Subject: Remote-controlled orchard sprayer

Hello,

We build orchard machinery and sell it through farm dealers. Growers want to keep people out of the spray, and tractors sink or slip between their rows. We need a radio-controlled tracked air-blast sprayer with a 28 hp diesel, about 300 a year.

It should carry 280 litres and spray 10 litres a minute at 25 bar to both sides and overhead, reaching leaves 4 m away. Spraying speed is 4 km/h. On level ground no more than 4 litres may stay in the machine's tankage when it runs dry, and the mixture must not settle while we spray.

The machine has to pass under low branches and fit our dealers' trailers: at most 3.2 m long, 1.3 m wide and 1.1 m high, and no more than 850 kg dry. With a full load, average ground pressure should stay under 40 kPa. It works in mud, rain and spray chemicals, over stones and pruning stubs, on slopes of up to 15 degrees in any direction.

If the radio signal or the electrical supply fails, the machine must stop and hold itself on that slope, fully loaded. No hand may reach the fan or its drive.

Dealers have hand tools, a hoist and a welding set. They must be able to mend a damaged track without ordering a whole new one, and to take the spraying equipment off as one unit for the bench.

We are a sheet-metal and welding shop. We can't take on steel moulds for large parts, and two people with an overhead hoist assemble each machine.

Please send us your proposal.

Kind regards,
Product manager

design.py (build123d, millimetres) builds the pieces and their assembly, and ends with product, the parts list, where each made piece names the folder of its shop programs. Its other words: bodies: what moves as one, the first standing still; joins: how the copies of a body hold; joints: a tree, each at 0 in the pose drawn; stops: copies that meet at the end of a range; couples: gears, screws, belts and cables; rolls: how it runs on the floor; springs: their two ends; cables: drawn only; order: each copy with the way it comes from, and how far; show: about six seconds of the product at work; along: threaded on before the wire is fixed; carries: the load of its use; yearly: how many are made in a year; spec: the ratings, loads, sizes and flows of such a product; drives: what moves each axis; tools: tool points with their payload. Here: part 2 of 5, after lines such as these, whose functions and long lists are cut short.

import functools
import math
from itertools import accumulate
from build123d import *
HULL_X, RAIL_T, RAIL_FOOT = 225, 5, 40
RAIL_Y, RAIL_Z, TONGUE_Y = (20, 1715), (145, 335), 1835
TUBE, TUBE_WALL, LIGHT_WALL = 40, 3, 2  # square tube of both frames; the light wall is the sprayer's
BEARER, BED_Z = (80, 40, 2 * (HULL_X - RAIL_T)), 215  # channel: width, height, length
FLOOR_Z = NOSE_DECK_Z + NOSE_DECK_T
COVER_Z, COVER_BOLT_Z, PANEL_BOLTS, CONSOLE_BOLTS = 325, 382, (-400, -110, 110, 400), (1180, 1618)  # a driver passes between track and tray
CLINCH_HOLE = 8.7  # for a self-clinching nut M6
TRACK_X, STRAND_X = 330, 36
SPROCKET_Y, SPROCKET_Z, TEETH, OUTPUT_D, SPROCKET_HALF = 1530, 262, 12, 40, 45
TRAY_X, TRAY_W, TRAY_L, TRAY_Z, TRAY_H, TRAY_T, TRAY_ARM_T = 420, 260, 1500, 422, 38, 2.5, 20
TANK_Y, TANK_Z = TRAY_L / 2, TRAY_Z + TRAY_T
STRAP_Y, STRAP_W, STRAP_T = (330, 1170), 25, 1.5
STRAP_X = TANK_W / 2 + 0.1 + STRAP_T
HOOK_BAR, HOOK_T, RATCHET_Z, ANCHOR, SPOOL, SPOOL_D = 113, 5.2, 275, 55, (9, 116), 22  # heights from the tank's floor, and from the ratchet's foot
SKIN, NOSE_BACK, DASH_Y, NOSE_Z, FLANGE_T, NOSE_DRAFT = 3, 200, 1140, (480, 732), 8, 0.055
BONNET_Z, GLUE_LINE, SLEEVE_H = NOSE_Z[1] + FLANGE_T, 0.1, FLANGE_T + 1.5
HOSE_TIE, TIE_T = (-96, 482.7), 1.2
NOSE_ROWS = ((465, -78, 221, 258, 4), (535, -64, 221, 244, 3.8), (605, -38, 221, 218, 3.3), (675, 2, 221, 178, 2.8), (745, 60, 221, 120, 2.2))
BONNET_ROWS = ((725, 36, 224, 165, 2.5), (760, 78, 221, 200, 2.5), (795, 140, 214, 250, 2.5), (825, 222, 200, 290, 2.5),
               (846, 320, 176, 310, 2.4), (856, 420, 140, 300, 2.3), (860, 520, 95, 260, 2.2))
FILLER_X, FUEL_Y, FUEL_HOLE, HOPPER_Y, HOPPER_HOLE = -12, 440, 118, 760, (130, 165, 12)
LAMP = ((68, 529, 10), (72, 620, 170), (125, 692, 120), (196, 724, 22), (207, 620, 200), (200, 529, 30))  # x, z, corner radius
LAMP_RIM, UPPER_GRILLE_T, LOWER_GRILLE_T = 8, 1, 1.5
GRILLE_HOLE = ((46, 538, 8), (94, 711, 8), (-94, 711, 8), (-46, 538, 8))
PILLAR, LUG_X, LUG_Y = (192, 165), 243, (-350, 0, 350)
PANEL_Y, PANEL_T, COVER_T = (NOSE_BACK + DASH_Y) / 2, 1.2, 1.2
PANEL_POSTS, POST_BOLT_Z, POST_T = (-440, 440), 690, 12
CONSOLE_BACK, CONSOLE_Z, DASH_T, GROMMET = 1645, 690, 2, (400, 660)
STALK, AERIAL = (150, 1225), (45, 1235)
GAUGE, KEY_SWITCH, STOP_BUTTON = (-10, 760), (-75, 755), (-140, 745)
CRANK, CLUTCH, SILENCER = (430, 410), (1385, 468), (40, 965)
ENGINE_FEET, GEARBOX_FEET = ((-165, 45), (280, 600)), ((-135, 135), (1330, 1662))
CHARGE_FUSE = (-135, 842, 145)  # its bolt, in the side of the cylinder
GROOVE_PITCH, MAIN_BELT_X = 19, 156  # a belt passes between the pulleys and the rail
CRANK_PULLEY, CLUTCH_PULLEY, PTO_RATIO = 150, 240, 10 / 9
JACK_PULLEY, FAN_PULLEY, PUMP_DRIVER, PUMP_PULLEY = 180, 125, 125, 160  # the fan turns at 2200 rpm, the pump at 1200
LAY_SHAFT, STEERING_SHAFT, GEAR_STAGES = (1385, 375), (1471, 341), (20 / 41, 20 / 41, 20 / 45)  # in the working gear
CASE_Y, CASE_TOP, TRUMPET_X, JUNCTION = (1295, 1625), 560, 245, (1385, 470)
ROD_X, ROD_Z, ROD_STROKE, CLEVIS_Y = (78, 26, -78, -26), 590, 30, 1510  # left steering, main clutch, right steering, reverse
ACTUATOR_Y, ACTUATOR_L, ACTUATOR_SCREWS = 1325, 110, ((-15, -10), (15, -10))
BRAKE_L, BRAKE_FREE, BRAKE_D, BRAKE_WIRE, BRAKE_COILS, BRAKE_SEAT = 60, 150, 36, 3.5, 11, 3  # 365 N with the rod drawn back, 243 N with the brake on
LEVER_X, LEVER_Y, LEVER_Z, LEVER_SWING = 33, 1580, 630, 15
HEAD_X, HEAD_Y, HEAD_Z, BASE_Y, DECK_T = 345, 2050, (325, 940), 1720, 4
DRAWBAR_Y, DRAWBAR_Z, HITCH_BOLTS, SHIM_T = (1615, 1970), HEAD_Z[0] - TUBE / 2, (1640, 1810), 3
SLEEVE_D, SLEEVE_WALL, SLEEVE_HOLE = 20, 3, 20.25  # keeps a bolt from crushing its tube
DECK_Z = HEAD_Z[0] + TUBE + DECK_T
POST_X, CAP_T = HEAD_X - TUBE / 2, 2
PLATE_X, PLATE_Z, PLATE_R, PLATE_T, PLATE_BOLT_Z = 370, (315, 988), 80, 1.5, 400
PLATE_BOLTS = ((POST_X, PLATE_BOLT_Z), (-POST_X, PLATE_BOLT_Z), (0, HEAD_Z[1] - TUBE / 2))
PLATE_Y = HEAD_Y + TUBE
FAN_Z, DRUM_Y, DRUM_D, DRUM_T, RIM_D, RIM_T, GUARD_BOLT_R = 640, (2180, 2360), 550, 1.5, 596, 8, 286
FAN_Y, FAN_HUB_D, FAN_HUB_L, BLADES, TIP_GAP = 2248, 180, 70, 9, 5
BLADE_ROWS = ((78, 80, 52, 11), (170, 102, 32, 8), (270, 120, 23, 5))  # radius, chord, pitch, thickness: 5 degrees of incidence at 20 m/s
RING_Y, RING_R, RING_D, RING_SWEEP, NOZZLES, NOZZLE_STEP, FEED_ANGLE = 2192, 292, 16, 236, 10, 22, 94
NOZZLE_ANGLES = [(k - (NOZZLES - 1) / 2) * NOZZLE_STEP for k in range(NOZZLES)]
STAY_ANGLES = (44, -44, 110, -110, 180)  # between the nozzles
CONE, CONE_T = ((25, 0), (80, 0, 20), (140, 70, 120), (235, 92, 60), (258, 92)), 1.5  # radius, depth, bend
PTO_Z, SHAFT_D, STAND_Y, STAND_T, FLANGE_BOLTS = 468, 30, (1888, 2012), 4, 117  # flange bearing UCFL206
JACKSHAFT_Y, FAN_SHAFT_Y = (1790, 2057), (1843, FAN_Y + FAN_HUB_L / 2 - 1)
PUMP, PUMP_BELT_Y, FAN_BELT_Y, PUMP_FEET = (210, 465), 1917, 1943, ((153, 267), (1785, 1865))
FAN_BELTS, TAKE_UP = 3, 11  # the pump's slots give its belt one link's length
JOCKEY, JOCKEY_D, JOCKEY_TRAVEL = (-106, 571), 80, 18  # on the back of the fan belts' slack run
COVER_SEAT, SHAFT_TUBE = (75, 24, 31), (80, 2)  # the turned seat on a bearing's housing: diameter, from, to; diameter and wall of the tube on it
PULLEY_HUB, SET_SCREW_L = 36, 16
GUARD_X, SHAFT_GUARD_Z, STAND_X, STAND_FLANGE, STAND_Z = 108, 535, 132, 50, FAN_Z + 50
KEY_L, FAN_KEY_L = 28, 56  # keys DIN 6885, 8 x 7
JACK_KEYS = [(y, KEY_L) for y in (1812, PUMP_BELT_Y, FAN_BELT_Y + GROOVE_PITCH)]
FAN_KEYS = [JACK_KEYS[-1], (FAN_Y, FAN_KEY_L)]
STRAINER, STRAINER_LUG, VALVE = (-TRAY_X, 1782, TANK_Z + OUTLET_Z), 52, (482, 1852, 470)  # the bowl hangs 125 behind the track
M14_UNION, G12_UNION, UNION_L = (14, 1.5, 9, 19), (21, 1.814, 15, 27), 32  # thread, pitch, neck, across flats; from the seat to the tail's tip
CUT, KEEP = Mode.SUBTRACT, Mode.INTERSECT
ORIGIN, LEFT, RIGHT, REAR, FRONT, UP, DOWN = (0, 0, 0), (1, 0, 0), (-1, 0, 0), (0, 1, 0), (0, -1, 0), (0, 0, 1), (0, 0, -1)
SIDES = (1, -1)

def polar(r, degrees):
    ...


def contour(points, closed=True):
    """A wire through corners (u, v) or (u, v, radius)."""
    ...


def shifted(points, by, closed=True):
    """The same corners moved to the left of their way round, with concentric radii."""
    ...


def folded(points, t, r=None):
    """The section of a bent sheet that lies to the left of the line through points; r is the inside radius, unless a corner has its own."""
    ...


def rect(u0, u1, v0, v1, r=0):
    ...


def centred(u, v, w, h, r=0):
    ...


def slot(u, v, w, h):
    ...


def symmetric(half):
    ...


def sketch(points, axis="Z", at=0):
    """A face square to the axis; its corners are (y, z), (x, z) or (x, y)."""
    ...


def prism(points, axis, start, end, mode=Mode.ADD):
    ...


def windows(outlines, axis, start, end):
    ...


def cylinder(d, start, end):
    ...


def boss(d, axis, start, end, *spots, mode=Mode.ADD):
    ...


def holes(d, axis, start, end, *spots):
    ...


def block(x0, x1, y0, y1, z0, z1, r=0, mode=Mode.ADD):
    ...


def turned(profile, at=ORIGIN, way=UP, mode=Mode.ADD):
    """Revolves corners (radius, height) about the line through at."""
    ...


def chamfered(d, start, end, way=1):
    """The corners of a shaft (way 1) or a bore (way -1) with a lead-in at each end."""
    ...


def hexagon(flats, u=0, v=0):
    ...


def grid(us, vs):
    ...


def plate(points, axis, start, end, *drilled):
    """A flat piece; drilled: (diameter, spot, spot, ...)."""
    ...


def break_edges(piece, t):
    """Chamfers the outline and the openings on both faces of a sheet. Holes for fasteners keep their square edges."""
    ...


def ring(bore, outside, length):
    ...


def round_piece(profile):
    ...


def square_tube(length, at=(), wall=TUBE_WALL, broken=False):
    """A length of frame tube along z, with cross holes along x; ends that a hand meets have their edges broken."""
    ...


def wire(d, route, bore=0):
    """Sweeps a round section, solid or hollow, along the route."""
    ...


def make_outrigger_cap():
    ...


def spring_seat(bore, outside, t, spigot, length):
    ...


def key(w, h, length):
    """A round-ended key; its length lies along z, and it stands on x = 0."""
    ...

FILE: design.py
def make_strap_tail():
    """A sewn loop between the ratchet and the outer hook."""
    inside = rect(STRAP_X, STRAP_X + HOOK_T, HOOK_BAR, RATCHET_Z + ANCHOR, 1)
    with BuildPart() as piece:
        prism(shifted(inside, -STRAP_T), "Y", -STRAP_W / 2, STRAP_W / 2)
        windows([inside], "Y", -STRAP_W, STRAP_W)
    return piece.part


def make_strap_hook():
    """Its origin is the middle of the lashing eye's hole, on the eye's inner face."""
    x, top = STRAP_X - TRAY_W / 2, HOOK_BAR + TANK_Z - TRAY_Z - TRAY_H - 12
    with BuildPart() as piece:
        wire(5, Plane.XZ * contour([(-2.9, top - 34), (-2.9, -3.4, 5.3), (22, 21.5)], closed=False))
        prism(symmetric([(2, top - 40), (18, top - 6, 5), (18, top + 5, 4)]), "X", x, x + HOOK_T)
        windows([[(0, top - 31, 1), *symmetric([(13, top - 4), (13, top + 6)])]], "X", x, x + HOOK_T)
        prism(rect(x, x + HOOK_T, top, top + 5, 1), "Y", -13, 13)
    return piece.part


def make_strap_ratchet():
    with BuildPart() as piece:
        prism(rect(0, HOOK_T, 35, ANCHOR, 1), "Y", -16, 16)
        for way in SIDES:
            prism([(0, 30), (24, -5), (38, -5), (30, 60), (26, 135, 15), (-8, 135, 15), (0, 80)], "Y", way * 15, way * 18)
            block(20, 42, way * 19 - 6, way * 19 + 6, -14, 40, 4)
        block(19, 44, -24, 24, -22, 4, 6)
        block(14, 28, -16, 16, 62, 88)
        boss(SPOOL_D, "Y", -22, 22, SPOOL)
    return piece.part


# ================================================================ Bonnet, nose and covers


def plan(front, half, length, fullness, draft=0):
    """Points round the front of a row, from the right side to the left."""
    points = []
    for k in range(9):
        u, v = polar(1, 90 - k * 90 / 8)
        size = (abs(u) ** fullness + abs(v) ** fullness) ** (-1 / fullness)
        back = length * (1 - v * size)
        points.append(((half - draft * length) * u * size + draft * back, front + back))
    return [*[(-x, y) for x, y in points[:0:-1]], *points]


def plan_wire(points, back, draft=0):
    """A row's outline: the rounded front, straight sides and a square back."""
    a, b = Vector(points[0]), Vector(points[-1])
    ways = [Vector(draft, -1) * (Vector(points[1]) - a).length, Vector(draft, 1) * (Vector(points[-2]) - b).length]
    corners = [b, b + Vector(draft, 1) * (back - b.Y), a + Vector(-draft, 1) * (back - a.Y), a]
    return Wire([Edge.make_spline([Vector(p) for p in points], ways, parameters=list(range(len(points))), scale=False), *[Edge.make_line(p, q) for p, q in zip(corners, corners[1:])]])


@functools.cache
def skin(rows, inset, back, draft=0):
    """A solid lofted through the rows, and set in square to its surface."""
    net = [[Vector(x, y, z) for x, y in plan(*row, draft)] for z, *row in rows]
    sections = []
    for i, row in enumerate(net):
        below, above = net[max(i - 1, 0)], net[min(i + 1, len(net) - 1)]
        normals = [(row[min(k + 1, len(row) - 1)] - row[max(k - 1, 0)]).cross(above[k] - below[k]).normalized() for k in range(len(row))]
        drop = sum(n.Z for n in normals) / len(normals)
        moved = [p - (Vector(n.X, n.Y) * ((1 - drop * n.Z) / (1 - n.Z**2)) + Vector(0, 0, drop)) * inset for p, n in zip(row, normals)]
        sections.append(plan_wire(moved, back + inset, draft))
    return Solid.make_loft(sections)


def nose_body(inset):
    return skin(NOSE_ROWS, inset, NOSE_BACK + 20, NOSE_DRAFT)


def bonnet_body(inset):
    return skin(BONNET_ROWS, inset, DASH_Y + 50)


def sided(points, side):
    return [(side * p[0], *p[1:]) for p in points]


def lamp_outline(inset, side):
    return sided(shifted(LAMP, -inset), side)


def lamp_hole(side, play=0):
    return [(x, z, max(r, 6)) for x, z, r in lamp_outline(LAMP_RIM + play, side)]


def make_nose():
    with BuildPart() as piece:
        add(nose_body(0))
        block(-300, 300, -200, NOSE_BACK, NOSE_Z[0] + GLUE_LINE, NOSE_Z[1] - GLUE_LINE, mode=KEEP)
        add(nose_body(SKIN), mode=CUT)
        windows([GRILLE_HOLE, lamp_hole(1), lamp_hole(-1)], "Y", -200, NOSE_BACK)
    return piece.part


def make_bonnet():
    with BuildPart() as piece:
        add(bonnet_body(0))
        block(-300, 300, 0, DASH_Y, BONNET_Z + GLUE_LINE, 900, mode=KEEP)
        add(bonnet_body(SKIN), mode=CUT)
        holes(FUEL_HOLE, "Z", BONNET_Z, 900, (FILLER_X, FUEL_Y))
        windows([centred(FILLER_X, HOPPER_Y, *HOPPER_HOLE)], "Z", BONNET_Z, 900)
    return piece.part


def make_bonnet_flange():
    with BuildPart() as piece:
        extrude(Face(plan_wire(plan(47, 224, 160, 2.5), DASH_Y)), FLANGE_T)
        prism(rect(-LUG_X - 14, LUG_X + 14, NOSE_BACK + 50, DASH_Y, 12), "Z", 0, FLANGE_T)
        windows([rect(-195, 195, 85, DASH_Y + 200, 130)], "Z", 0, FLANGE_T)
        holes(12, "Z", 0, FLANGE_T, *grid((-LUG_X, LUG_X), [PANEL_Y + y for y in LUG_Y]))  # it grows round its sleeves in the heat
    return piece.part


GRILLE_SCREWS = grid((-35, 35), (-32,))


def make_nose_sill():
    with BuildPart() as piece:
        extrude(Face(plan_wire(plan(-77, 221, 257, 4, NOSE_DRAFT), NOSE_BACK)), FLANGE_T)
        windows([rect(-170, 170, -22, 400, 70)], "Z", 0, FLANGE_T)
        holes(11, "Z", 0, FLANGE_T, *symmetric([PILLAR]), *GRILLE_SCREWS)
    return piece.part


def make_cover_sleeve():
    """Takes a bolt's squeeze off the plastic"""
    return round_piece([(3.2, 0), (4.5, 0), (4.5, FLANGE_T), (9, FLANGE_T), (9, SLEEVE_H), (3.2, SLEEVE_H)])


def make_hose_tie():
    """Its eye lies on the origin, under the sill."""
    y, z = HOSE_TIE[0] - GRILLE_SCREWS[0][1], HOSE_TIE[1] - NOSE_Z[0] + SLEEVE_H
    with BuildPart() as piece:
        boss(2 * (z + TIE_T), "X", -2.5, 2.5, (y, z))
        block(-2.5, 2.5, y, 0, -TIE_T, 0)
        boss(14, "Z", -TIE_T, 0)
        holes(24, "X", -3, 3, (y, z))
        holes(6.4, "Z", -TIE_T, 0)
    return piece.part


def make_upper_grille(broken=True):
    line = [(-20, NOSE_Z[0] + 1), (-56, NOSE_Z[0] + 1), (-50, 560), (-34, 570), (-30, 605), (-12, 615), (-3, 650), (16, 660), (32, 695), (53, 706), (62, 724)]
    with BuildPart() as piece:
        prism(folded(line, UPPER_GRILLE_T, 1.5), "X", -108, 108)
        prism(symmetric([(62, 460), (62, 540), (108, 725)]), "Y", -100, 100, KEEP)
        cutters = []
        for k, count, length in ((1, 9, 24), (3, 11, 24), (5, 13, 25), (7, 15, 27)):  # a row of slots in each louvre
            low, high = Vector(0, *line[k]), Vector(0, *line[k + 1])
            up = (high - low).normalized()
            face = Plane(high - up * (length / 2 + 5.5), x_dir=LEFT, z_dir=Vector(LEFT).cross(up))
            cutters += [face * Solid.extrude(sketch(slot(11 * (n - count // 2), 0, 6, length), "Z", -2), (0, 0, 4)) for n in range(count)]
        add(cutters, mode=CUT)
        holes(6.6, "Z", NOSE_Z[0] - 1, NOSE_Z[0] + 2, *GRILLE_SCREWS)
        if broken:
            break_edges(piece, UPPER_GRILLE_T)
    return piece.part


def make_lower_grille(broken=True):
    line, height = [(-219, NOSE_BACK), (-219, -70, 120), (219, -70, 120), (219, NOSE_BACK)], NOSE_Z[0] - FLANGE_T - FLOOR_Z
    way, cutter = contour(line, closed=False), Solid.extrude(sketch(centred(0, 0, 7, 22), "Z", -4), (0, 0, 8))
    with BuildPart() as piece:
        prism(folded(line, LOWER_GRILLE_T), "Z", 0, height)
        spots = [(0.5 + 16 * (k - 22 + row % 2 / 2) / way.length, 62 + 28 * row) for row in range(4) for k in range(45 - row % 2)]
        add([Plane(way.position_at(s) + Vector(0, 0, z), x_dir=way.tangent_at(s), z_dir=way.tangent_at(s).cross(Vector(UP))) * cutter for s, z in spots], mode=CUT)
        windows([centred(x, height, 9, 8) for x, _ in GRILLE_SCREWS], "Y", -100, 0)  # for the hose ties
        if broken:
            break_edges(piece, LOWER_GRILLE_T)
    return piece.part


def lamp_slice(outline, outer, inner):
    """What lies within the outline between two depths under the nose's surface."""
    return Solid.extrude(sketch(outline, "Y", -150), (0, 340, 0)).intersect(nose_body(outer)).solid().cut(nose_body(inner))


def lens_outline(play=0):
    return [(x, z, max(r, 3)) for x, z, r in lamp_outline(LAMP_RIM + 4 + play, 1)]


@functools.cache
def make_left_headlamp():
    with BuildPart() as piece:
        add(lamp_slice(lamp_outline(0, 1), -4, -0.2))
        add(lamp_slice(lamp_hole(1, 0.3), -2, 14))
        add(lamp_slice(lens_outline(), -6, 10), mode=CUT)
        for x, y, z, r in ((138, -14, 590, 36), (158, 52, 663, 19)):  # reflector bowls of the main and the side light, each with its bulb
            turned([(0, -14), (r + 2, -14), (r * 0.8, r * 0.6 + 2, 15), (9, r + 2), (9, r + 16), (0, r + 16)], (x, y, z), REAR)
            turned([(0, -40), (r, -40), (r, -14), (r * 0.8 - 2, r * 0.6, 15), (6, r - 1), (6, 0, 5), (0, 0)], (x, y, z), REAR, CUT)
        add(lamp_slice(lens_outline(0.1), -30, 4), mode=CUT)
    return piece.part


@functools.cache
def make_left_lens():
    with BuildPart() as piece:
        add(lamp_slice(lens_outline(0.1), -4, -2))
    return piece.part


def mirrored(shape):
    with BuildPart() as piece:
        add(shape)
        mirror(piece.part, Plane.YZ, mode=Mode.REPLACE)
    return piece.part


def make_right_headlamp():
    return mirrored(make_left_headlamp())


def make_right_lens():
    return mirrored(make_left_lens())


def drop_slot(y):
    """A cover lifts out once its lower bolts are slack."""
    return rect(y - 3.5, y + 3.5, COVER_Z - 10, COVER_BOLT_Z + 4, 3.5)


def make_side_panel(broken=True):
    """Carries the bonnet, guards the belts and lets the engine breathe"""
    half = (DASH_Y - NOSE_BACK) / 2 - 0.5
    with BuildPart() as piece:
        prism(folded([(LUG_X + 14 - HULL_X, NOSE_Z[1]), (0, NOSE_Z[1]), (0, COVER_Z)], PANEL_T, 2), "Y", -half, half)
        windows([drop_slot(y) for y in PANEL_BOLTS], "X", 0, 2)
        holes(8, "X", 0, 2, *grid(PANEL_POSTS, [POST_BOLT_Z]))
        holes(CLINCH_HOLE, "Z", NOSE_Z[1] - 2, NOSE_Z[1], *[(LUG_X - HULL_X, y) for y in LUG_Y])
        holes(12, "X", 0, 2, GROMMET)
        windows([slot(y, z, 150, 8) for y, z in grid((-285, -95, 95, 285), range(620, 701, 20))], "X", 0, 2)
        if broken:
            break_edges(piece, PANEL_T)
    return piece.part


def make_grommet():
    return round_piece([(3, -2), (6.5, -2), (7, 0), (6, 0), (6, PANEL_T), (9, PANEL_T), (8, 4), (3, 4)])


def make_console(broken=True):
    x = HULL_X + COVER_T
    with BuildPart() as piece:
        prism(folded([(x, COVER_Z), (x, CONSOLE_Z), (-x, CONSOLE_Z), (-x, COVER_Z)], COVER_T, 3), "Y", DASH_Y, CONSOLE_BACK - 6)
        prism(folded([(CONSOLE_BACK, RAIL_Z[1] + 25), (CONSOLE_BACK, CONSOLE_Z), (CONSOLE_BACK - 20, CONSOLE_Z)], COVER_T, 3), "X", 6 - x, x - 6)
        windows([rect(-x - 20, GUARD_X + 4, 300, SHAFT_GUARD_Z + 6, 8)], "Y", CONSOLE_BACK - COVER_T, CONSOLE_BACK)
        windows([[(1215, 300), (1595, 300), (1595, 622, 110), (1215, 622, 20)]], "X", -x, 0)  # the arch on the right; the left side guards the clutch pulley
        windows([slot(way * LEVER_X, LEVER_Y, 36, 76) for way in SIDES], "Z", CONSOLE_Z - COVER_T, CONSOLE_Z)
        holes(12.5, "Z", CONSOLE_Z - COVER_T, CONSOLE_Z, STALK, AERIAL)
        windows([drop_slot(y) for y in CONSOLE_BOLTS], "X", -x, x)
        if broken:
            break_edges(piece, COVER_T)
    return piece.part


def make_dash(broken=True):
    crown = [(half, z, 60) for z, _, half, *_ in BONNET_ROWS[1:]]
    with BuildPart() as piece:
        prism(symmetric([(222, CONSOLE_Z), *crown]), "Y", 0, DASH_T)
        holes(52.5, "Y", 0, DASH_T, GAUGE)
        holes(22.5, "Y", 0, DASH_T, KEY_SWITCH, STOP_BUTTON)
        if broken:
            break_edges(piece, DASH_T)
    return piece.part


# ================================================================ Engine, transaxle and their controls


def make_engine():
    """A horizontal single-cylinder diesel standing on z = 0: fuel tank in front, cooling hopper behind it, head to the rear."""
    crank, (feet_x, feet_y) = (CRANK[0], CRANK[1] - BED_Z), ENGINE_FEET
    with BuildPart() as piece:
        block(-125, 5, 255, 625, 0, 105)  # sump
        for foot in feet_y:
            block(-190, 70, foot - 40, foot + 40, 0, 20)
        block(-140, 60, 250, 640, 80, 375, 30)  # crankcase
        prism([(265, 115, 40), (600, 115, 70), (600, 345, 70), (265, 345, 40)], "X", -180, -130)  # timing gear cover
        boss(170, "X", 50, 82, crank)
        block(-135, 45, 600, 880, 100, 375, 20)  # cylinder
        block(-130, 40, 870, 965, 115, 280, 12)  # head
        block(-110, 20, 950, 1035, 140, 255, 25)  # rocker cover
        block(-150, 75, 225, 590, 405, 590, 35)  # fuel tank
        block(-110, 40, 290, 540, 365, 415)
        boss(80, "Z", 585, 615, (FILLER_X, FUEL_Y))
        block(-150, 75, 610, 875, 365, 595, 25)  # hopper
        prism(centred(FILLER_X, HOPPER_Y, 116, 150, 15), "Z", 590, 630)
        prism(centred(FILLER_X, HOPPER_Y, 108, 142, 11), "Z", 604, 630, CUT)
        boss(140, "Z", 345, 545, (-115, 975))  # air cleaner
        boss(50, "Z", 270, 350, (-95, 935))
        boss(105, "Z", 315, 545, SILENCER)  # silencer, with its pipe down between the rails
        boss(45, "Z", 270, 320, (15, 940))
        wire(36, Plane.YZ.offset(60) * contour([(980, 345), (1075, 345, 45), (1075, -40)], closed=False), 32)
        boss(95, "X", -110, 80, (700, 60))  # starter
        boss(110, "X", -190, -120, (735, 245))  # alternator
        block(-200, -170, 380, 500, 245, 315, 6)  # throttle actuator and fuel solenoid
        holes(6, "X", CHARGE_FUSE[0], CHARGE_FUSE[0] + 14, CHARGE_FUSE[1:])
        holes(70.2, "X", -120, 82, crank)
        holes(150.4, "X", -100.5, 40.5, crank)
        windows([slot(x, foot, 15.5, 55) for x, foot in grid(feet_x, feet_y)], "Z", 0, 20)
    return piece.part


def make_silencer_jacket():
    """Keeps the silencer's heat off the bonnet."""
    with BuildPart() as piece:
        turned([(52.5, 322), (72.5, 322), (72.5, 565, 20), (0, 565), (0, 545), (52.5, 545)])
        block(0, 40, 0, 80, 300, 366, mode=CUT)
    return piece.part


def vee_rim(pitch_d, grooves):
    """The rim of a pulley for B belts (ISO 4183) as corners (radius, height); the first groove lies at 0."""
    r = pitch_d / 2 + 3.5
    rim = [(r, -12)]
    for z in range(0, grooves * GROOVE_PITCH, GROOVE_PITCH):
        rim += [(r, z - 8.3), (r - 14, z - 3.5), (r - 14, z + 3.5), (r, z + 8.3)]
    return [*rim, (r, (grooves - 1) * GROOVE_PITCH + 12)]


def make_flywheel():
    """Crankshaft, flywheel and pulley, about z; the first groove lies at 0."""
    return round_piece([(0, -275.5), (35, -275.5), (35, -256), (75, -256), (75, -116), (35, -116), (35, -73.5), (70, -73.5), (70, -70), (205, -70, 4), (205, -14, 4), (150, -14), (140, -30), (60, -30), (60, -12),
                        *vee_rim(CRANK_PULLEY, 3), (50, 50), (50, 10), (0, 10)])


def make_hopper_funnel():
    return round_piece([(0, 0), (52, 0), (52, 30), (10, 72), (2, 72), (2, 20), (0, 20)])


def make_water_float():
    with BuildPart() as piece:
        boss(4, "Z", 0, 92)
        with Locations((0, 0, 95)):
            Sphere(7)
    return piece.part


def belt(*pulleys):
    """A B belt anticlockwise round pulleys (x, y, pitch radius); one that runs on the belt's back has a negative radius."""
    section = lambda r: sketch([(r + 3.5, -8.2), (r + 3.5, 8.2), (r - 7.5, 4.4), (r - 7.5, -4.4)], "Y")
    runs = [(b[0] - a[0], b[1] - a[1], a[2] - b[2]) for a, b in zip(pulleys, pulleys[1:] + pulleys[:1])]
    leaves = [math.degrees(math.atan2(v, u) - math.acos(step / math.hypot(u, v))) for u, v, step in runs]
    with BuildPart() as piece:
        for k, ((x, y, r), (u, v, step)) in enumerate(zip(pulleys, runs)):
            start, end = (leaves[k - 1], leaves[k]) if r > 0 else (leaves[k], leaves[k - 1])
            revolve(Pos(x, y) * Rot(0, 0, start) * section(r), Axis((x, y, 0), UP), (end - start) % 360)
            extrude(Pos(x, y) * Rot(0, 0, leaves[k]) * section(r), math.sqrt(u * u + v * v - step * step), dir=polar(1, leaves[k] + 90))
    return piece.part


def make_main_belt():
    return belt((0, 0, CRANK_PULLEY / 2), (math.dist(CRANK, CLUTCH), 0, CLUTCH_PULLEY / 2))


ACTUATOR_FEET = [(x + u, ACTUATOR_Y + v) for x in ROD_X for u, v in ACTUATOR_SCREWS]
COIL_BOLTS, JUNCTION_BOLTS = symmetric([(74, PTO_Z)]), grid((JUNCTION[0] - 60, JUNCTION[0] + 60), JUNCTION[1:])


def make_transaxle():
    axle, (front, back) = (SPROCKET_Y, SPROCKET_Z), CASE_Y
    with BuildPart() as piece:
        block(-110, 110, front, back, BED_Z + 6, CASE_TOP, 10)
        boss(156, "X", -108, 108, axle)  # sump of the final drives
        for y in GEARBOX_FEET[1]:
            block(-160, 160, y - 48, y + 22, BED_Z, BED_Z + 20)
        block(-95, 95, CLEVIS_Y + 50, back - 2, CASE_TOP - 20, LEVER_Z + 30, 4)  # tower for the rods and levers
        for way in (LEFT, RIGHT):
            turned([(0, 105), (62, 105), (62, 122), (44, 135), (40, 200), (40, TRUMPET_X), (0, TRUMPET_X)], (0, *axle), way)
        boss(90, "X", 100, MAIN_BELT_X - 12.5, CLUTCH)
        block(-98, 98, front + 15, back - 12, BED_Z + 24, CASE_TOP - 22, mode=CUT)
        holes(142, "X", -98, 98, axle)
        holes(45.2, "X", -TRUMPET_X, TRUMPET_X, axle)
        holes(35.2, "X", -104, MAIN_BELT_X, CLUTCH)
        holes(30.2, "X", -104, 104, LAY_SHAFT, STEERING_SHAFT)
        holes(35.2, "Y", back - 12, back, (0, PTO_Z))
        holes(12.2, "Y", CLEVIS_Y, CLEVIS_Y + 65, *grid(ROD_X, (ROD_Z,)))
        holes(20, "Y", CLEVIS_Y + 65, CLEVIS_Y + 75 + ROD_STROKE, *grid(ROD_X, (ROD_Z,)))
        reach, rise = 6 / math.cos(math.radians(LEVER_SWING)), 40
        for x in (-LEVER_X, LEVER_X):
            gate = symmetric([(reach, 0), (reach + rise * math.tan(math.radians(LEVER_SWING)), rise)])
            prism([(LEVER_Y + y, LEVER_Z + z) for y, z in gate], "X", x - 6.5, x + 6.5, CUT)
            holes(22.1, "X", x - 12.1, x + 12.1, (LEVER_Y, LEVER_Z))
        holes(15.5, "Z", BED_Z, BED_Z + 20, *grid(*GEARBOX_FEET))
        holes(6, "Z", CASE_TOP - 16, CASE_TOP, *ACTUATOR_FEET)
        holes(8, "Y", back - 12, back, *COIL_BOLTS)
        holes(6, "X", -110, -98, *JUNCTION_BOLTS)
    return piece.part


def make_clutch_pulley():
    return round_piece([(0, -259), (17.5, -259), (17.5, -253.5), (40, -253.5), (40, -229), (17.5, -229), (17.5, -166), (60, -166), (60, -146), (17.5, -146), (17.5, -84), (30, -84),
                        (30, -58.5), (17.5, -58.5), (17.5, -12), *vee_rim(CLUTCH_PULLEY, 3), (95, 50), (90, 44), (35, 44), (30, 54), (0, 54)])


def make_lay_shaft():
    return round_piece([(0, -103.5), (15, -103.5), (15, -10), (30, -10), (30, 10), (15, 10), (15, 82), (62, 82), (62, 97.5), (15, 97.5), (15, 103.5), (0, 103.5)])


def make_steering_shaft():
    """Its wheel lies between the two steering clutches, each with a brake drum and a final-drive pinion."""
    half = [(62, 10), (22, 10), (22, 18), (50, 18), (50, 54), (22, 54), (22, 60), (30, 60), (30, 80), (15, 80), (15, 103.5), (0, 103.5)]
    return round_piece([*half, *[(r, -z) for r, z in half[::-1]]])


def make_output_shaft():
    """With its final-drive wheel, about z from the machine's middle; the teeth aren't drawn."""
    seat, r = TRACK_X - SPROCKET_HALF, OUTPUT_D / 2 - 0.01
    end = TRACK_X + SPROCKET_HALF - 2
    with BuildPart() as piece:
        turned([(0, 25), (22.5, 25), (22.5, 60), (68, 60), (68, 97.5), (22.5, 97.5), (22.5, TRUMPET_X + 0.5), (38, TRUMPET_X + 0.5), (38, TRUMPET_X + 6), (25, TRUMPET_X + 6), (25, seat),
                (r, seat), (r, end - 1), (r - 1, end), (10, end), (10, end + 34), (0, end + 34)])
        prism(slot(0, TRACK_X, 12, 70), "X", OUTPUT_D / 2 - 5, OUTPUT_D, CUT)
    return piece.part


def keyways(*at):
    for z, length in at:
        prism(slot(0, z, 8, length), "X", SHAFT_D / 2 - 4, SHAFT_D, CUT)


def keyed_bore(start, end):
    holes(SHAFT_D + 0.04, "Z", start, end)
    prism(rect(0, SHAFT_D / 2 + 3.3, -4, 4), "Z", start, end, CUT)


PTO_KEYS = ((47, KEY_L), (95, KEY_L))  # these shafts lie along z, measured from the transaxle's rear face


def make_take_off_shaft():
    front = CLUTCH[0] + 61 - CASE_Y[1]
    with BuildPart() as piece:
        turned([(0, front), (17.5, front), (40, front + 20), (17.5, front + 20), (17.5, -30), (30, -30), (30, -12.5), (17.5, -12.5), (17.5, 26), (SHAFT_D / 2, 26), (SHAFT_D / 2, 66), (0, 66)])
        keyways(PTO_KEYS[0])
    return piece.part


def make_spray_clutch_coil():
    with BuildPart() as piece:
        prism(slot(0, 0, 170, 30), "Z", 0, 4)
        boss(120, "Z", 0, 25.5)
        holes(38, "Z", 0, 26)
        holes(9, "Z", 0, 4, (-74, 0), (74, 0))
    return piece.part


def make_spray_clutch_rotor():
    with BuildPart() as piece:
        turned([(0, 26), (62, 26), (62, 50), (30, 54), (30, 74), (SHAFT_D / 2, 74), (SHAFT_D / 2, 116), (0, 116)])
        keyed_bore(26, 68)
        keyways(PTO_KEYS[1])
    return piece.part


def make_jaw_coupling():
    start, end = 75, JACKSHAFT_Y[0] + 42 - CASE_Y[1]
    with BuildPart() as piece:
        yoke = [(29, 0), (29, 38), (42, 40, 3), (42, 60), (38, 60)]  # two clamp hubs with a rubber spider between them
        turned([(0, start), *[(p[0], start + p[1], *p[2:]) for p in yoke], *[(p[0], end - p[1], *p[2:]) for p in yoke[::-1]], (0, end)])
        keyed_bore(start, start + 44)
        keyed_bore(end - 44, end)
    return piece.part


def make_gear_lever():
    with BuildPart() as piece:
        boss(22, "X", -12, 12)
        boss(12, "Z", 0, 120)
        with Locations((0, 0, 128)):
            Sphere(16)
    return piece.part


def make_control_rod():
    """Pushed in, it opens its clutch; 200 N at the end of a steering rod's stroke brakes that track with 350 N m.
    The reversing rod selects forward, neutral at half stroke, and reverse."""
    with BuildPart() as piece:
        block(-10, 10, -9, 18, -9, 9)
        boss(12, "Y", 0, 75)
        boss(19.8, "Y", 65, 75)
        block(-10, 10, -9, 11, -4.2, 4.2, mode=CUT)
        holes(6.2, "Z", 0, 9)
        holes(6, "Z", -9, 0)
    return piece.part


def make_actuator():
    height = ROD_Z - CASE_TOP
    with BuildPart() as piece:
        prism(rect(-25, 25, -19, ACTUATOR_L - 2, 6), "Z", 0, 5)
        block(-20, 20, 4, 36, 2, 92, 6)  # self-locking gear, and the clutch that lets go of the ball screw without power
        block(-16, 16, 20, ACTUATOR_L, 2, height + 16, 3)  # screw tube
        boss(38, "Y", 30, ACTUATOR_L, (0, 70))  # motor
        holes(16.2, "Y", 45, ACTUATOR_L, (0, height))
        holes(6.6, "Z", 0, 5, *ACTUATOR_SCREWS)
    return piece.part


def make_actuator_rod():
    with BuildPart() as piece:
        boss(16, "Y", ACTUATOR_Y + 45 - CLEVIS_Y, -12)
        prism([(-7, -14), (7, -14), (7, 8, 6), (-7, 8, 6)], "Z", -4, 4)
        holes(6.1, "Z", -4, 4)
    return piece.part


BRAKE_SPRING_SEAT = spring_seat(16.5, BRAKE_D - 2, BRAKE_SEAT, BRAKE_D - 2 * BRAKE_WIRE - 1, 8)


def make_brake_spring_seat():
    return round_piece(BRAKE_SPRING_SEAT)


def make_brake_spring():
    """Pushes its rod in whenever the actuator is without power. Drawn as the room that its coils take"""
    return ring(BRAKE_D - 2 * BRAKE_WIRE, BRAKE_D, BRAKE_L)


# ================================================================ Sprayer frame: one MAG weldment


def make_drawbar():
    return square_tube(DRAWBAR_Y[1] - DRAWBAR_Y[0], [y - DRAWBAR_Y[0] for y in HITCH_BOLTS], broken=True)


def make_crush_sleeve():
    return ring(SLEEVE_D - 2 * SLEEVE_WALL, SLEEVE_D, TUBE)


def make_hitch_shim():
    """Fills the gap between rail and drawbar; it is cut from 1 to 5 thick, and picked to line the jackshaft up with the take-off"""
    return plate(rect(HITCH_BOLTS[0] - 20, HITCH_BOLTS[1] + 40, -17, 17, 5), "X", -SHIM_T / 2, SHIM_T / 2, (15, *grid(HITCH_BOLTS, [0])))


def make_cross_tube():
    return square_tube(2 * HEAD_X, wall=LIGHT_WALL, broken=True)


def make_side_tube():
    return square_tube(HEAD_Y - BASE_Y - TUBE, wall=LIGHT_WALL)


def make_sill_tube():
    return square_tube(2 * (HEAD_X - TUBE), wall=LIGHT_WALL)


def make_upright():
    return square_tube(HEAD_Z[1] - HEAD_Z[0] - TUBE, [PLATE_BOLT_Z - HEAD_Z[0]], LIGHT_WALL, broken=True)


def make_top_tube():
    return square_tube(2 * HEAD_X, [HEAD_X], LIGHT_WALL, broken=True)


def make_frame_cap():
    return make_outrigger_cap()


SHAFT_GUARD_STUDS, BELT_GUARD_STUDS = grid((-122, 122), (1770, 1815)), grid((-174, 324), (1915, 1985))
BELT_HOOD, HOOD_Y = [(-154, DECK_Z), (-154, FAN_Z + 80), (124, FAN_Z + 80), (306, 540), (306, DECK_Z)], (STAND_Y[0] + 2, STAND_Y[1] - 2)


def make_sprayer_deck(broken=True):
    with BuildPart() as piece:
        prism(rect(6 - HEAD_X, HEAD_X - 6, BASE_Y + 6, HEAD_Y - 1, 5), "Z", -DECK_T, 0)
        windows([rect(-295, -195, 1770, 2000, 20), rect(-80, 80, 1770, 1835, 20)], "Z", -DECK_T, 0)  # spilt spray drains here
        holes(9, "Z", -DECK_T, 0, *grid(*PUMP_FEET))
        holes(6, "Z", -DECK_T, 0, *SHAFT_GUARD_STUDS, *BELT_GUARD_STUDS)
        if broken:
            break_edges(piece, DECK_T)
    return piece.part


def make_bearing_stand(broken=True):
    """The fan's bearing is fixed; the lower one is set in line with the take-off, and the jockey pulley slides in to tighten the belts"""
    bearing = ((0, 40), *symmetric([(FLANGE_BOLTS / 2, 15)]))
    with BuildPart() as piece:
        prism(folded(symmetric([(-STAND_X, STAND_FLANGE), (-STAND_X, 0)]), STAND_T, 5), "Z", DECK_Z, STAND_Z)
        windows([slot(x, PTO_Z, d, d + 6) for x, d in bearing], "Y", 0, STAND_T)
        windows([slot(way * (JOCKEY[0] + JOCKEY_TRAVEL / 2), JOCKEY[1], 13 + JOCKEY_TRAVEL, 13) for way in SIDES], "Y", 0, STAND_T)
        for x, d in bearing:
            holes(d, "Y", 0, STAND_T, (x, FAN_Z))
        if broken:
            break_edges(piece, STAND_T)
    return piece.part


STRAINER_BOLTS, STRAINER_BRACKET_T = (-18, 18), 3


def make_strainer_bracket():
    height = STRAINER[2] - DECK_Z
    with BuildPart() as piece:
        prism(folded([(0, height + 18), (0, 0), (60, 0)], STRAINER_BRACKET_T, 4), "Y", -35, 35)
        holes(9, "X", 0, STRAINER_BRACKET_T, *grid(STRAINER_BOLTS, [height]))
    return piece.part


VALVE_BOLTS, VALVE_BRACKET_T = grid((VALVE[0] - 20, VALVE[0] + 20), (VALVE[2] - 32, VALVE[2] - 66)), 8


def make_valve_bracket():
    near, far, top = VALVE[0] - 35, VALVE[0] + 35, VALVE[2] - 18
    with BuildPart() as piece:
        prism([(HEAD_X, HEAD_Z[0] + 4), (far, HEAD_Z[0] - 8, 3), (far, top, 3), (near, top, 3), (near, 361, 8), (HEAD_X, 361)], "Y", -VALVE_BRACKET_T, 0)
        windows([slot(x, z, 6.6 + TAKE_UP, 6.6) for x, z in VALVE_BOLTS], "Y", -VALVE_BRACKET_T, 0)  # the valve follows the pump when its belt is tightened
    return piece.part


def make_shaft_guard(broken=True):
    with BuildPart() as piece:
        prism(folded(symmetric([(-GUARD_X - 24, DECK_Z), (-GUARD_X, DECK_Z), (-GUARD_X, SHAFT_GUARD_Z)]), COVER_T, 3), "Y", CONSOLE_BACK + 3, STAND_Y[0] - STAND_FLANGE - 1)
        windows([rect(1400, BASE_Y + 10, 300, 405, 8)], "X", -140, 140)  # three hoses pass under here
        holes(8, "Z", DECK_Z, DECK_Z + COVER_T, *SHAFT_GUARD_STUDS)
        if broken:
            break_edges(piece, COVER_T)
    return piece.part


def make_guard_cross():
    return plate([(0, 12), (-75, 55, 3), (-85, 38, 3), (-20, 0), (-85, -38, 3), (-75, -55, 3), (0, -12), (75, -55, 3), (85, -38, 3), (20, 0), (85, 38, 3), (75, 55, 3)], "X", 0, 2)


def make_belt_guard(broken=True):
    with BuildPart() as piece:
        prism(folded([(BELT_HOOD[0][0] - 33, DECK_Z), *BELT_HOOD, (BELT_HOOD[-1][0] + 33, DECK_Z)], COVER_T, 3), "Y", *HOOD_Y)
        holes(8, "Z", DECK_Z, DECK_Z + COVER_T, *BELT_GUARD_STUDS)
        if broken:
            break_edges(piece, COVER_T)
    return piece.part


def make_rear_cheek(broken=True):
    """Closes the belt guard beside and over a bearing stand"""
    low, over = DECK_Z + 6, STAND_Z - 2
    with BuildPart() as piece:
        prism([(BELT_HOOD[0][0], low), *[(x, z, 3) for x, z in BELT_HOOD[1:4]], (BELT_HOOD[-1][0], low), *symmetric([(STAND_X, low), (STAND_X, over, 6)])], "Y", 0, COVER_T)
        if broken:
            break_edges(piece, COVER_T)
    return piece.part


def make_front_cheek(broken=True):
    with BuildPart() as piece:
        add(make_rear_cheek(broken=False))
        windows([slot(PUMP[0], DECK_Z, 62, 2 * (PUMP[1] - DECK_Z) + 62)], "Y", 0, COVER_T)  # it drops over the pump's shaft
        if broken:
            break_edges(piece, COVER_T)
    return piece.part


def make_bearing_hood(broken=True):
    """Closes the front stand over both bearings' collars, down to the shaft guard"""
    front, half, top, clear = STAND_Y[0] - STAND_FLANGE - 2, STAND_X + 3, STAND_Z + 2, COVER_T + 2
    with BuildPart() as piece:
        prism(folded(symmetric([(half, HOOD_Y[0]), (half, front)]), COVER_T, 3), "Z", DECK_Z + 10, top - 5)
        prism(folded([(front, top - 20), (front, top), (HOOD_Y[0], top)], COVER_T, 3), "X", 5 - half, half - 5)
        windows([rect(-GUARD_X - clear, GUARD_X + clear, 0, SHAFT_GUARD_Z + clear, 5)], "Y", front - COVER_T, front)
        if broken:
            break_edges(piece, COVER_T)
    return piece.part


# ================================================================ Fan head


def plate_rim():
    return [(PLATE_X, PLATE_Z[0]), (PLATE_X, PLATE_Z[1], PLATE_R), (-PLATE_X, PLATE_Z[1], PLATE_R), (-PLATE_X, PLATE_Z[0])]


def make_deflector(broken=True):
    with BuildPart() as piece:
        prism(plate_rim(), "Y", 0, PLATE_T)
        holes(2 * CONE[-1][0] - 26, "Y", 0, PLATE_T, (0, FAN_Z))
        holes(16, "Y", 0, PLATE_T, *PLATE_BOLTS)  # wide, so that the shaft tube alone centres the drum
        holes(14, "Y", 0, PLATE_T, *symmetric([(POST_X, PLATE_BOLTS[-1][1])]))
        if broken:
            break_edges(piece, PLATE_T)
    return piece.part


RIM_BAR = (3, 20)


def make_deflector_rim():
    return plate(folded(plate_rim()[::-1], RIM_BAR[0]), "Y", PLATE_T - RIM_BAR[1], PLATE_T)


def make_air_cone():
    """Turns the air outward; about z, from its flat crown."""
    with BuildPart() as piece:
        turned(folded(CONE[::-1], CONE_T))
        break_edges(piece, CONE_T)
    return piece.part


CROWN_Y = PLATE_Y + PLATE_T + CONE[-1][1]


def make_shaft_tube():
    """Covers the fan shaft from the cone's crown to the rear bearing, on whose housing it centres the drum"""
    d, wall = SHAFT_TUBE
    return ring(d - 2 * wall, d, CROWN_Y - STAND_Y[1] - STAND_T - COVER_SEAT[1] - 2.5)


def make_drum_stay():
    """In a radial plane: y along the machine, z out from the fan's axis."""
    seat, r = RING_R - RING_D / 2, DRUM_D / 2
    return plate([(PLATE_Y + PLATE_T, 262), (DRUM_Y[0], 262), (DRUM_Y[0], r), (DRUM_Y[0] + 50, r), (DRUM_Y[0] + 40, seat), (RING_Y - RING_D / 2, seat),
                  (RING_Y - RING_D / 2, RING_R + 4), (PLATE_Y + PLATE_T, 320)], "X", -2, 2)


def make_fan_drum():
    with BuildPart() as piece:
        add(ring(DRUM_D - 2 * DRUM_T, DRUM_D, DRUM_Y[1] - DRUM_Y[0]))
        break_edges(piece, DRUM_T)
    return piece.part


GUARD_BOLTS = [polar(GUARD_BOLT_R, 30 + 60 * k) for k in range(6)]


def make_drum_rim(broken=True):
    with BuildPart() as piece:
        boss(RIM_D, "Z", 0, RIM_T)
        holes(DRUM_D + 0.4, "Z", 0, RIM_T)
        holes(6, "Z", 0, RIM_T, *GUARD_BOLTS)
        if broken:
            break_edges(piece, RIM_T)
    return piece.part

def make_fan_guard():
    with BuildPart() as piece:
        boss(90, "Z", 0, 3)
        extrude([Rot(0, 0, 30 + 60 * k) * sketch(slot(0, 0, RIM_D - 4, 12)) for k in range(3)], 3)
        revolve([sketch(hexagon(3.2, r, 4), "Y") for r in range(56, 276, 13)], Axis.Z)
        holes(6.6, "Z", 0, 3, *GUARD_BOLTS)
    return piece.part


def make_outlet_guard():
    """Keeps fingers that reach through the air slot off the blades"""
    inner, outer = 90, DRUM_D / 2 - DRUM_T - 1
    with BuildPart() as piece:
        extrude([Rot(0, 0, a) * sketch(rect(inner, outer, -3, 3)) for a in STAY_ANGLES], 3)
        revolve([sketch(hexagon(2.6, r, 3.8), "Y") for r in range(inner + 3, int(outer), 11)], Axis.Z)
    return piece.part


def make_fan_hub():
    r, half = FAN_HUB_D / 2, FAN_HUB_L / 2
    side = [(r, half), (r - 4, half), (r - 5, 4, 4), (29, 4, 4), (27, half), (0, half)]
    with BuildPart() as piece:
        turned([*[(p[0], -p[1], *p[2:]) for p in side[::-1]], *side])
        keyed_bore(-half, half)
    return piece.part


def aerofoil(r, chord, pitch, t):
    """A cambered section at y = r, with its nose toward -x."""
    camber = 0.04 * chord
    points = [(0.5, 0.6), (0.15, camber + 0.35 * t), (-0.25, camber + 0.45 * t), (-0.46, 0.45 * t), (-0.5, 0), (-0.46, -0.15 * t), (-0.25, camber - 0.55 * t), (0.15, camber - 0.4 * t), (0.5, -0.6)]
    spots = [Vector(u * chord, r, v) for u, v in points]
    return Rot(0, pitch, 0) * Face(Wire([Edge.make_spline(spots, parameters=[0, 6, 12, 16.5, 18.5, 20.5, 25, 31, 37]), Edge.make_line(spots[-1], spots[0])]))


def make_fan_blade():
    """y is the radius. Its shank, which the hub's halves clamp, isn't drawn"""
    with BuildPart() as piece:
        loft([aerofoil(*row) for row in BLADE_ROWS])
        boss(DRUM_D - 2 * (DRUM_T + TIP_GAP), "Z", -FAN_HUB_L, FAN_HUB_L, mode=KEEP)
        holes(FAN_HUB_D, "Z", -FAN_HUB_L, FAN_HUB_L)
    return piece.part


def make_fan_shaft():
    """Bright bar about z, which is the machine's y"""
    with BuildPart() as piece:
        turned(chamfered(SHAFT_D, *FAN_SHAFT_Y))
        keyways(*FAN_KEYS)
        holes(10, "Z", FAN_SHAFT_Y[1] - 24, FAN_SHAFT_Y[1])
        holes(8.5, "Z", FAN_SHAFT_Y[1] - 30, FAN_SHAFT_Y[1])
    return piece.part


def make_jackshaft():
    with BuildPart() as piece:
        turned(chamfered(SHAFT_D, *JACKSHAFT_Y))
        keyways(*JACK_KEYS)
    return piece.part


def make_shaft_key():
    return key(8, 7, KEY_L)


def make_fan_key():
    return key(8, 7, FAN_KEY_L)


def make_fan_collar():
    """The end bolt draws the fan's hub against it"""
    return ring(SHAFT_D, 54, 15)


def make_fan_washer():
    return ring(10.5, 45, 4)


def make_flange_bearing():
    d, start, end = COVER_SEAT
    with BuildPart() as piece:
        prism([(0, -44, 40), (93, 0, 15), (0, 44, 40), (-93, 0, 15)], "Z", 0, 13)
        turned([(0, 13), (39, 13), (39, start), (d / 2, start), (d / 2, end - 1), (d / 2 - 1, end), (0, end)])
        turned([(0, 0), (22.6, 0), (22.6, 13.9), (26, 13.9), (26, 22.1), (22.6, 22.1), (22.6, 31), (0, 31)], mode=CUT)
        holes(16, "Z", 0, 13, *symmetric([(FLANGE_BOLTS / 2, 0)]))
    return piece.part


def make_flange_bearing_insert():
    return round_piece([(SHAFT_D / 2, 2), (22.5, 2), (22.5, 14), (25.9, 14), (25.9, 22), (22.5, 22), (22.5, 40), (SHAFT_D / 2, 40)])


def make_bearing_cap():
    """Covers the jackshaft's tail and collar"""
    r = COVER_SEAT[0] / 2 - 0.02
    return round_piece(folded([(0, 46), (r, 46), (r, COVER_SEAT[1])], 1, 4))


def set_screws(grooves):
    """A pulley's set screws lie at the bottom of its last grooves, where a key reaches them from the side."""
    return range(0, grooves * GROOVE_PITCH, GROOVE_PITCH)[-2:]


def pulley(pitch_d, grooves):
    rim = vee_rim(pitch_d, grooves)
    top, inner = rim[-1][1], pitch_d / 2 - 16
    with BuildPart() as piece:
        turned([(0, -12), *rim, *([(inner, top), (inner, 0), (PULLEY_HUB, 0), (PULLEY_HUB, top)] if inner > 40 else []), (0, top)])
        keyed_bore(-12, top)
        holes(8, "Y", -PULLEY_HUB, 0, *grid([0], set_screws(grooves)))
        holes(9, "Y", -pitch_d, -PULLEY_HUB, *grid([0], set_screws(grooves)))
    return piece.part


def make_jack_pulley():
    return pulley(JACK_PULLEY, FAN_BELTS)


def make_fan_pulley():
    return pulley(FAN_PULLEY, FAN_BELTS)


def make_pump_drive_pulley():
    return pulley(PUMP_DRIVER, 1)


def make_pulley_set_screw():
    with BuildPart() as piece:
        turned([(0, 0), (2.5, 0), (4, 1.5), (4, SET_SCREW_L), (0, SET_SCREW_L)])
        prism(hexagon(4), "Z", SET_SCREW_L - 5, SET_SCREW_L, CUT)
    return piece.part


JOCKEY_W = (FAN_BELTS - 1) * GROOVE_PITCH + 24


def make_jockey_pulley():
    r, half = JOCKEY_D / 2, JOCKEY_W / 2
    side = [(r, half), (r - 3, half), (r - 3, 2), (20, 2), (20, 20), (9.1, 20), (9.1, 17), (14.1, 17)]
    return round_piece([*side, *[(u, -v) for u, v in side[::-1]]])


def make_jockey_sleeve():
    """The bearings' inner rings and their spacers, from stand to stand."""
    front, back = [y - FAN_BELT_Y - GROOVE_PITCH for y in STAND_Y]
    return round_piece([(6.25, front), (9, front), (9, -16.9), (14, -16.9), (14, 16.9), (9, 16.9), (9, back), (6.25, back)])


def make_fan_belt():
    return belt((0, 0, JACK_PULLEY / 2), (JOCKEY[1] - PTO_Z, JOCKEY[0], -JOCKEY_D / 2 - 3.5), (FAN_Z - PTO_Z, 0, FAN_PULLEY / 2))


def make_pump_belt():
    return belt((0, 0, PUMP_DRIVER / 2), (math.dist((0, PTO_Z), PUMP), 0, PUMP_PULLEY / 2))


# ================================================================ Liquid: both tanks > strainer > pump > nozzle ring

# Of the pump's 24 L/min the nozzles take 10. The dump valve holds 2.5 MPa and passes the other 14 (5% of the load a minute)
# to a jet in each tank; without power it passes all of it.
PUMP_INLET, PUMP_FEED, PUMP_DUMP = (312, 1734, DECK_Z + 46), (376, VALVE[1], 508), (352, *VALVE[1:])  # a G3/4 port, and the seats of two unions
PORT_D, PORT_PITCH, PORT_L, STRAINER_PORT, TEE = 26.4, 1.814, 16, -84, (40, 36)  # G3/4; the tee's half length and height
VALVE_PORT, VALVE_TAIL, STRAINER_TAIL = 47, 50, 70


def make_pump():
    """It stands on z = 0."""
    x, crank, inlet = PUMP_INLET[0], (PUMP[0], PUMP[1] - DECK_Z), PUMP_INLET[2] - DECK_Z
    with BuildPart() as piece:
        block(139, 281, 1770, 1880, 0, 8)
        block(168, 252, 1745, 1868, 4, 156, 18)  # crankcase
        boss(70, "Y", 1735, 1884, crank)
        boss(26, "X", 245, 295, *grid((1775, 1805, 1835), crank[1:]))  # three plungers
        block(290, 334, 1757, 1874, 28, 160, 8)  # valve head
        turned([(0, 155), (14, 155), (14, 170), (30, 180), (30, 280, 25), (0, 280)], (x, 1790, 0))  # air chamber
        turned([(0, 155), (13, 155), (13, 230), (8, 230), (8, 250), (22, 250), (22, 270), (0, 270)], (x, VALVE[1], 0))  # safety valve
        boss(50, "X", 262, 285, (1790, 225))  # gauge
        boss(35, "Y", PUMP_INLET[1], 1765, (x, inlet))
        holes(PORT_D, "Y", PUMP_INLET[1], PUMP_INLET[1] + PORT_L + 1, (x, inlet))
        for (tip, y, z), d, bore in ((PUMP_FEED, M14_UNION[0], 6), (PUMP_DUMP, G12_UNION[0], 11)):
            boss(d, "X", x, tip, (y, z - DECK_Z))
            holes(bore, "X", x, tip, (y, z - DECK_Z))
        holes(14, "Y", PUMP_INLET[1], VALVE[1] + 8, (x, inlet))
        holes(12, "Z", inlet, 146, (x, VALVE[1]))
        holes(24.2, "Y", 1760, 1884, crank)
        holes(50.4, "Y", 1769.5, 1850.5, crank)
        windows([slot(*foot, 9 + TAKE_UP, 9) for foot in grid(*PUMP_FEET)], "Z", 0, 8)
    return piece.part


def make_pump_pulley():
    return round_piece([(0, -156.5), (12, -156.5), (12, -147), (25, -147), (25, -67), (12, -67), (12, -32.5), (22, -32.5), (22, -12), *vee_rim(PUMP_PULLEY, 1), (62, 12), (62, -4), (22, -4), (22, 12), (0, 12)])


def make_strainer():
    with BuildPart() as piece:
        turned([(0, -35), (40, -35), (40, -55), (46, -55), (46, -30), (36, -25), (36, 20, 12), (0, 20)])
        block(0, STRAINER_LUG, -30, 30, -14, 14)
        boss(34, "Y", STRAINER_PORT, 45)
        boss(19, "Y", 0, STRAINER_TAIL)
        boss(10, "Z", 0, 30, (0, -48))  # shut-off cock; with the bowl off it drains the tanks
        block(-35, 10, -54, -42, 28, 34)
        holes(14, "Y", STRAINER_PORT, STRAINER_TAIL)
        holes(PORT_D, "Y", STRAINER_PORT, STRAINER_PORT + PORT_L + 1)
        holes(30, "Z", -35, 0)
        holes(8, "X", 28, STRAINER_LUG, *grid(STRAINER_BOLTS, [0]))
    return piece.part


def make_strainer_bowl():
    return round_piece([(0, -135), (10, -135), (10, -118), (33, -118, 15), (40, -22), (40, 0), (37, 0), (30, -115, 12), (0, -115)])


def port_fitting(through):
    """Screws into a G3/4 port, with a tail along +x; a tee has a second one straight through."""
    half, height = TEE
    with BuildPart() as piece:
        turned([(0, -PORT_L), (PORT_D / 2, -PORT_L), (PORT_D / 2, 0), (12, 0), (12, height + 12), (0, height + 12)])
        prism(hexagon(32), "Z", 0, 8)
        boss(19, "X", 0, half, (0, height))
        if through:
            boss(19, "Z", height, height + half)
            holes(14, "Z", height, height + half)
        holes(14, "X", 0, half, (0, height))
        holes(17, "Z", -PORT_L, height + 8)
    return piece.part


def make_hose_tee():
    return port_fitting(True)


def make_hose_elbow():
    return port_fitting(False)


def make_return_tee():
    half = TEE[0]
    with BuildPart() as piece:
        boss(24, "X", -15, 15)
        boss(19, "X", -half, half)
        boss(19, "Y", -half, 0)
        holes(14, "X", -half, half)
        holes(13, "Y", -half, 0)
    return piece.part


def make_dump_valve():
    with BuildPart() as piece:
        block(-30, 30, -18, 18, -75, -22)
        boss(30, "Z", -30, 18)
        prism(hexagon(22), "X", -32, 30)
        boss(G12_UNION[0], "X", -VALVE_PORT, 0)
        boss(19, "Y", -VALVE_TAIL, 0)
        holes(11, "X", -VALVE_PORT, 8)
        holes(14, "Y", -VALVE_TAIL, 8)
        holes(6, "Y", -18, -2, *[(x - VALVE[0], z - VALVE[2]) for x, z in VALVE_BOLTS])
    return piece.part


def make_valve_coil():
    with BuildPart() as piece:
        block(30, 66, -14, 18, -78, -34, 3)
    return piece.part


def make_nozzle_ring():
    """About z, with the nozzles' holes toward -z; its middle lies on +x."""
    with BuildPart() as piece:
        with BuildSketch(Plane.XZ.rotated((0, 0, -RING_SWEEP / 2))):
            with Locations((RING_R, 0)):
                Circle(RING_D / 2)
                Circle(RING_D / 2 - 2, mode=CUT)
        revolve(axis=Axis.Z, revolution_arc=RING_SWEEP)
        holes(8, "Z", -RING_D, 0, *[polar(RING_R, a) for a in NOZZLE_ANGLES])
        add(cylinder(8, polar(RING_R, FEED_ANGLE), polar(RING_R + RING_D, FEED_ANGLE)), mode=CUT)
    return piece.part


def make_ring_cap():
    return ring(0, RING_D, 2)


NIPPLE = [(2.75, -2.5), (3.9, -2.5), (3.9, 0), (7, 0), (7, 4), (5.8, 4), (5.8, 7), (7, 7), (7, 19), (6, 20), (2.75, 20)]


def make_nozzle_nipple():
    return round_piece(NIPPLE)  # M14 x 1.5, the usual thread of sprayer nozzles


def swivel_nut(d, pitch, neck, flats):
    """Draws a collar onto its gasket in whatever direction the collar is held; z = 0 is the end of the male thread."""
    with BuildPart() as piece:
        prism(hexagon(flats), "Z", -10, 6.5)
        holes(d, "Z", -10, 4)
        holes(neck + 0.4, "Z", 4, 6.5)
    return piece.part


def swivel_collar(d, pitch, neck, flats):
    """The corners of what turns in a swivel nut; the gasket is squeezed by 20%."""
    return [(0, 1.2), (d / 2 - 1, 1.2), (d / 2 - 1, 4), (neck / 2, 4), (neck / 2, 9)]


def make_nozzle():
    """It sprays along +x, and is aimed before its nut is tightened."""
    with BuildPart() as piece:
        turned([*swivel_collar(*M14_UNION), (7, 9), (7, 17), (13, 17, 4), (13, 41, 4), (6, 41), (6, 47), (0, 47)])
        boss(15, "X", -18, 32, (0, 29))
        prism(hexagon(19, 0, 29), "X", 30, 42)
        boss(12, "X", 40, 46, (0, 29))
        holes(5, "Z", 0, 32)
        holes(1, "X", 0, 46, (0, 29))
    return piece.part


def make_nozzle_nut():
    return swivel_nut(*M14_UNION)


def make_nozzle_seal():
    return ring(6, M14_UNION[0] - 2, 1.5)


def union_tail(size, d):
    with BuildPart() as piece:
        turned([*swivel_collar(*size), (d / 2, 9), (d / 2, UNION_L), (0, UNION_L)])
        holes(d - 2, "Z", 0, UNION_L)
    return piece.part


def make_hose_union():
    return union_tail(M14_UNION, 8)


def make_union_nut():
    return make_nozzle_nut()


def make_union_seal():
    return make_nozzle_seal()


def make_dump_union():
    return union_tail(G12_UNION, 13)


def make_dump_nut():
    return swivel_nut(*G12_UNION)


def make_dump_seal():
    return ring(11, G12_UNION[0] - 2, 1.5)
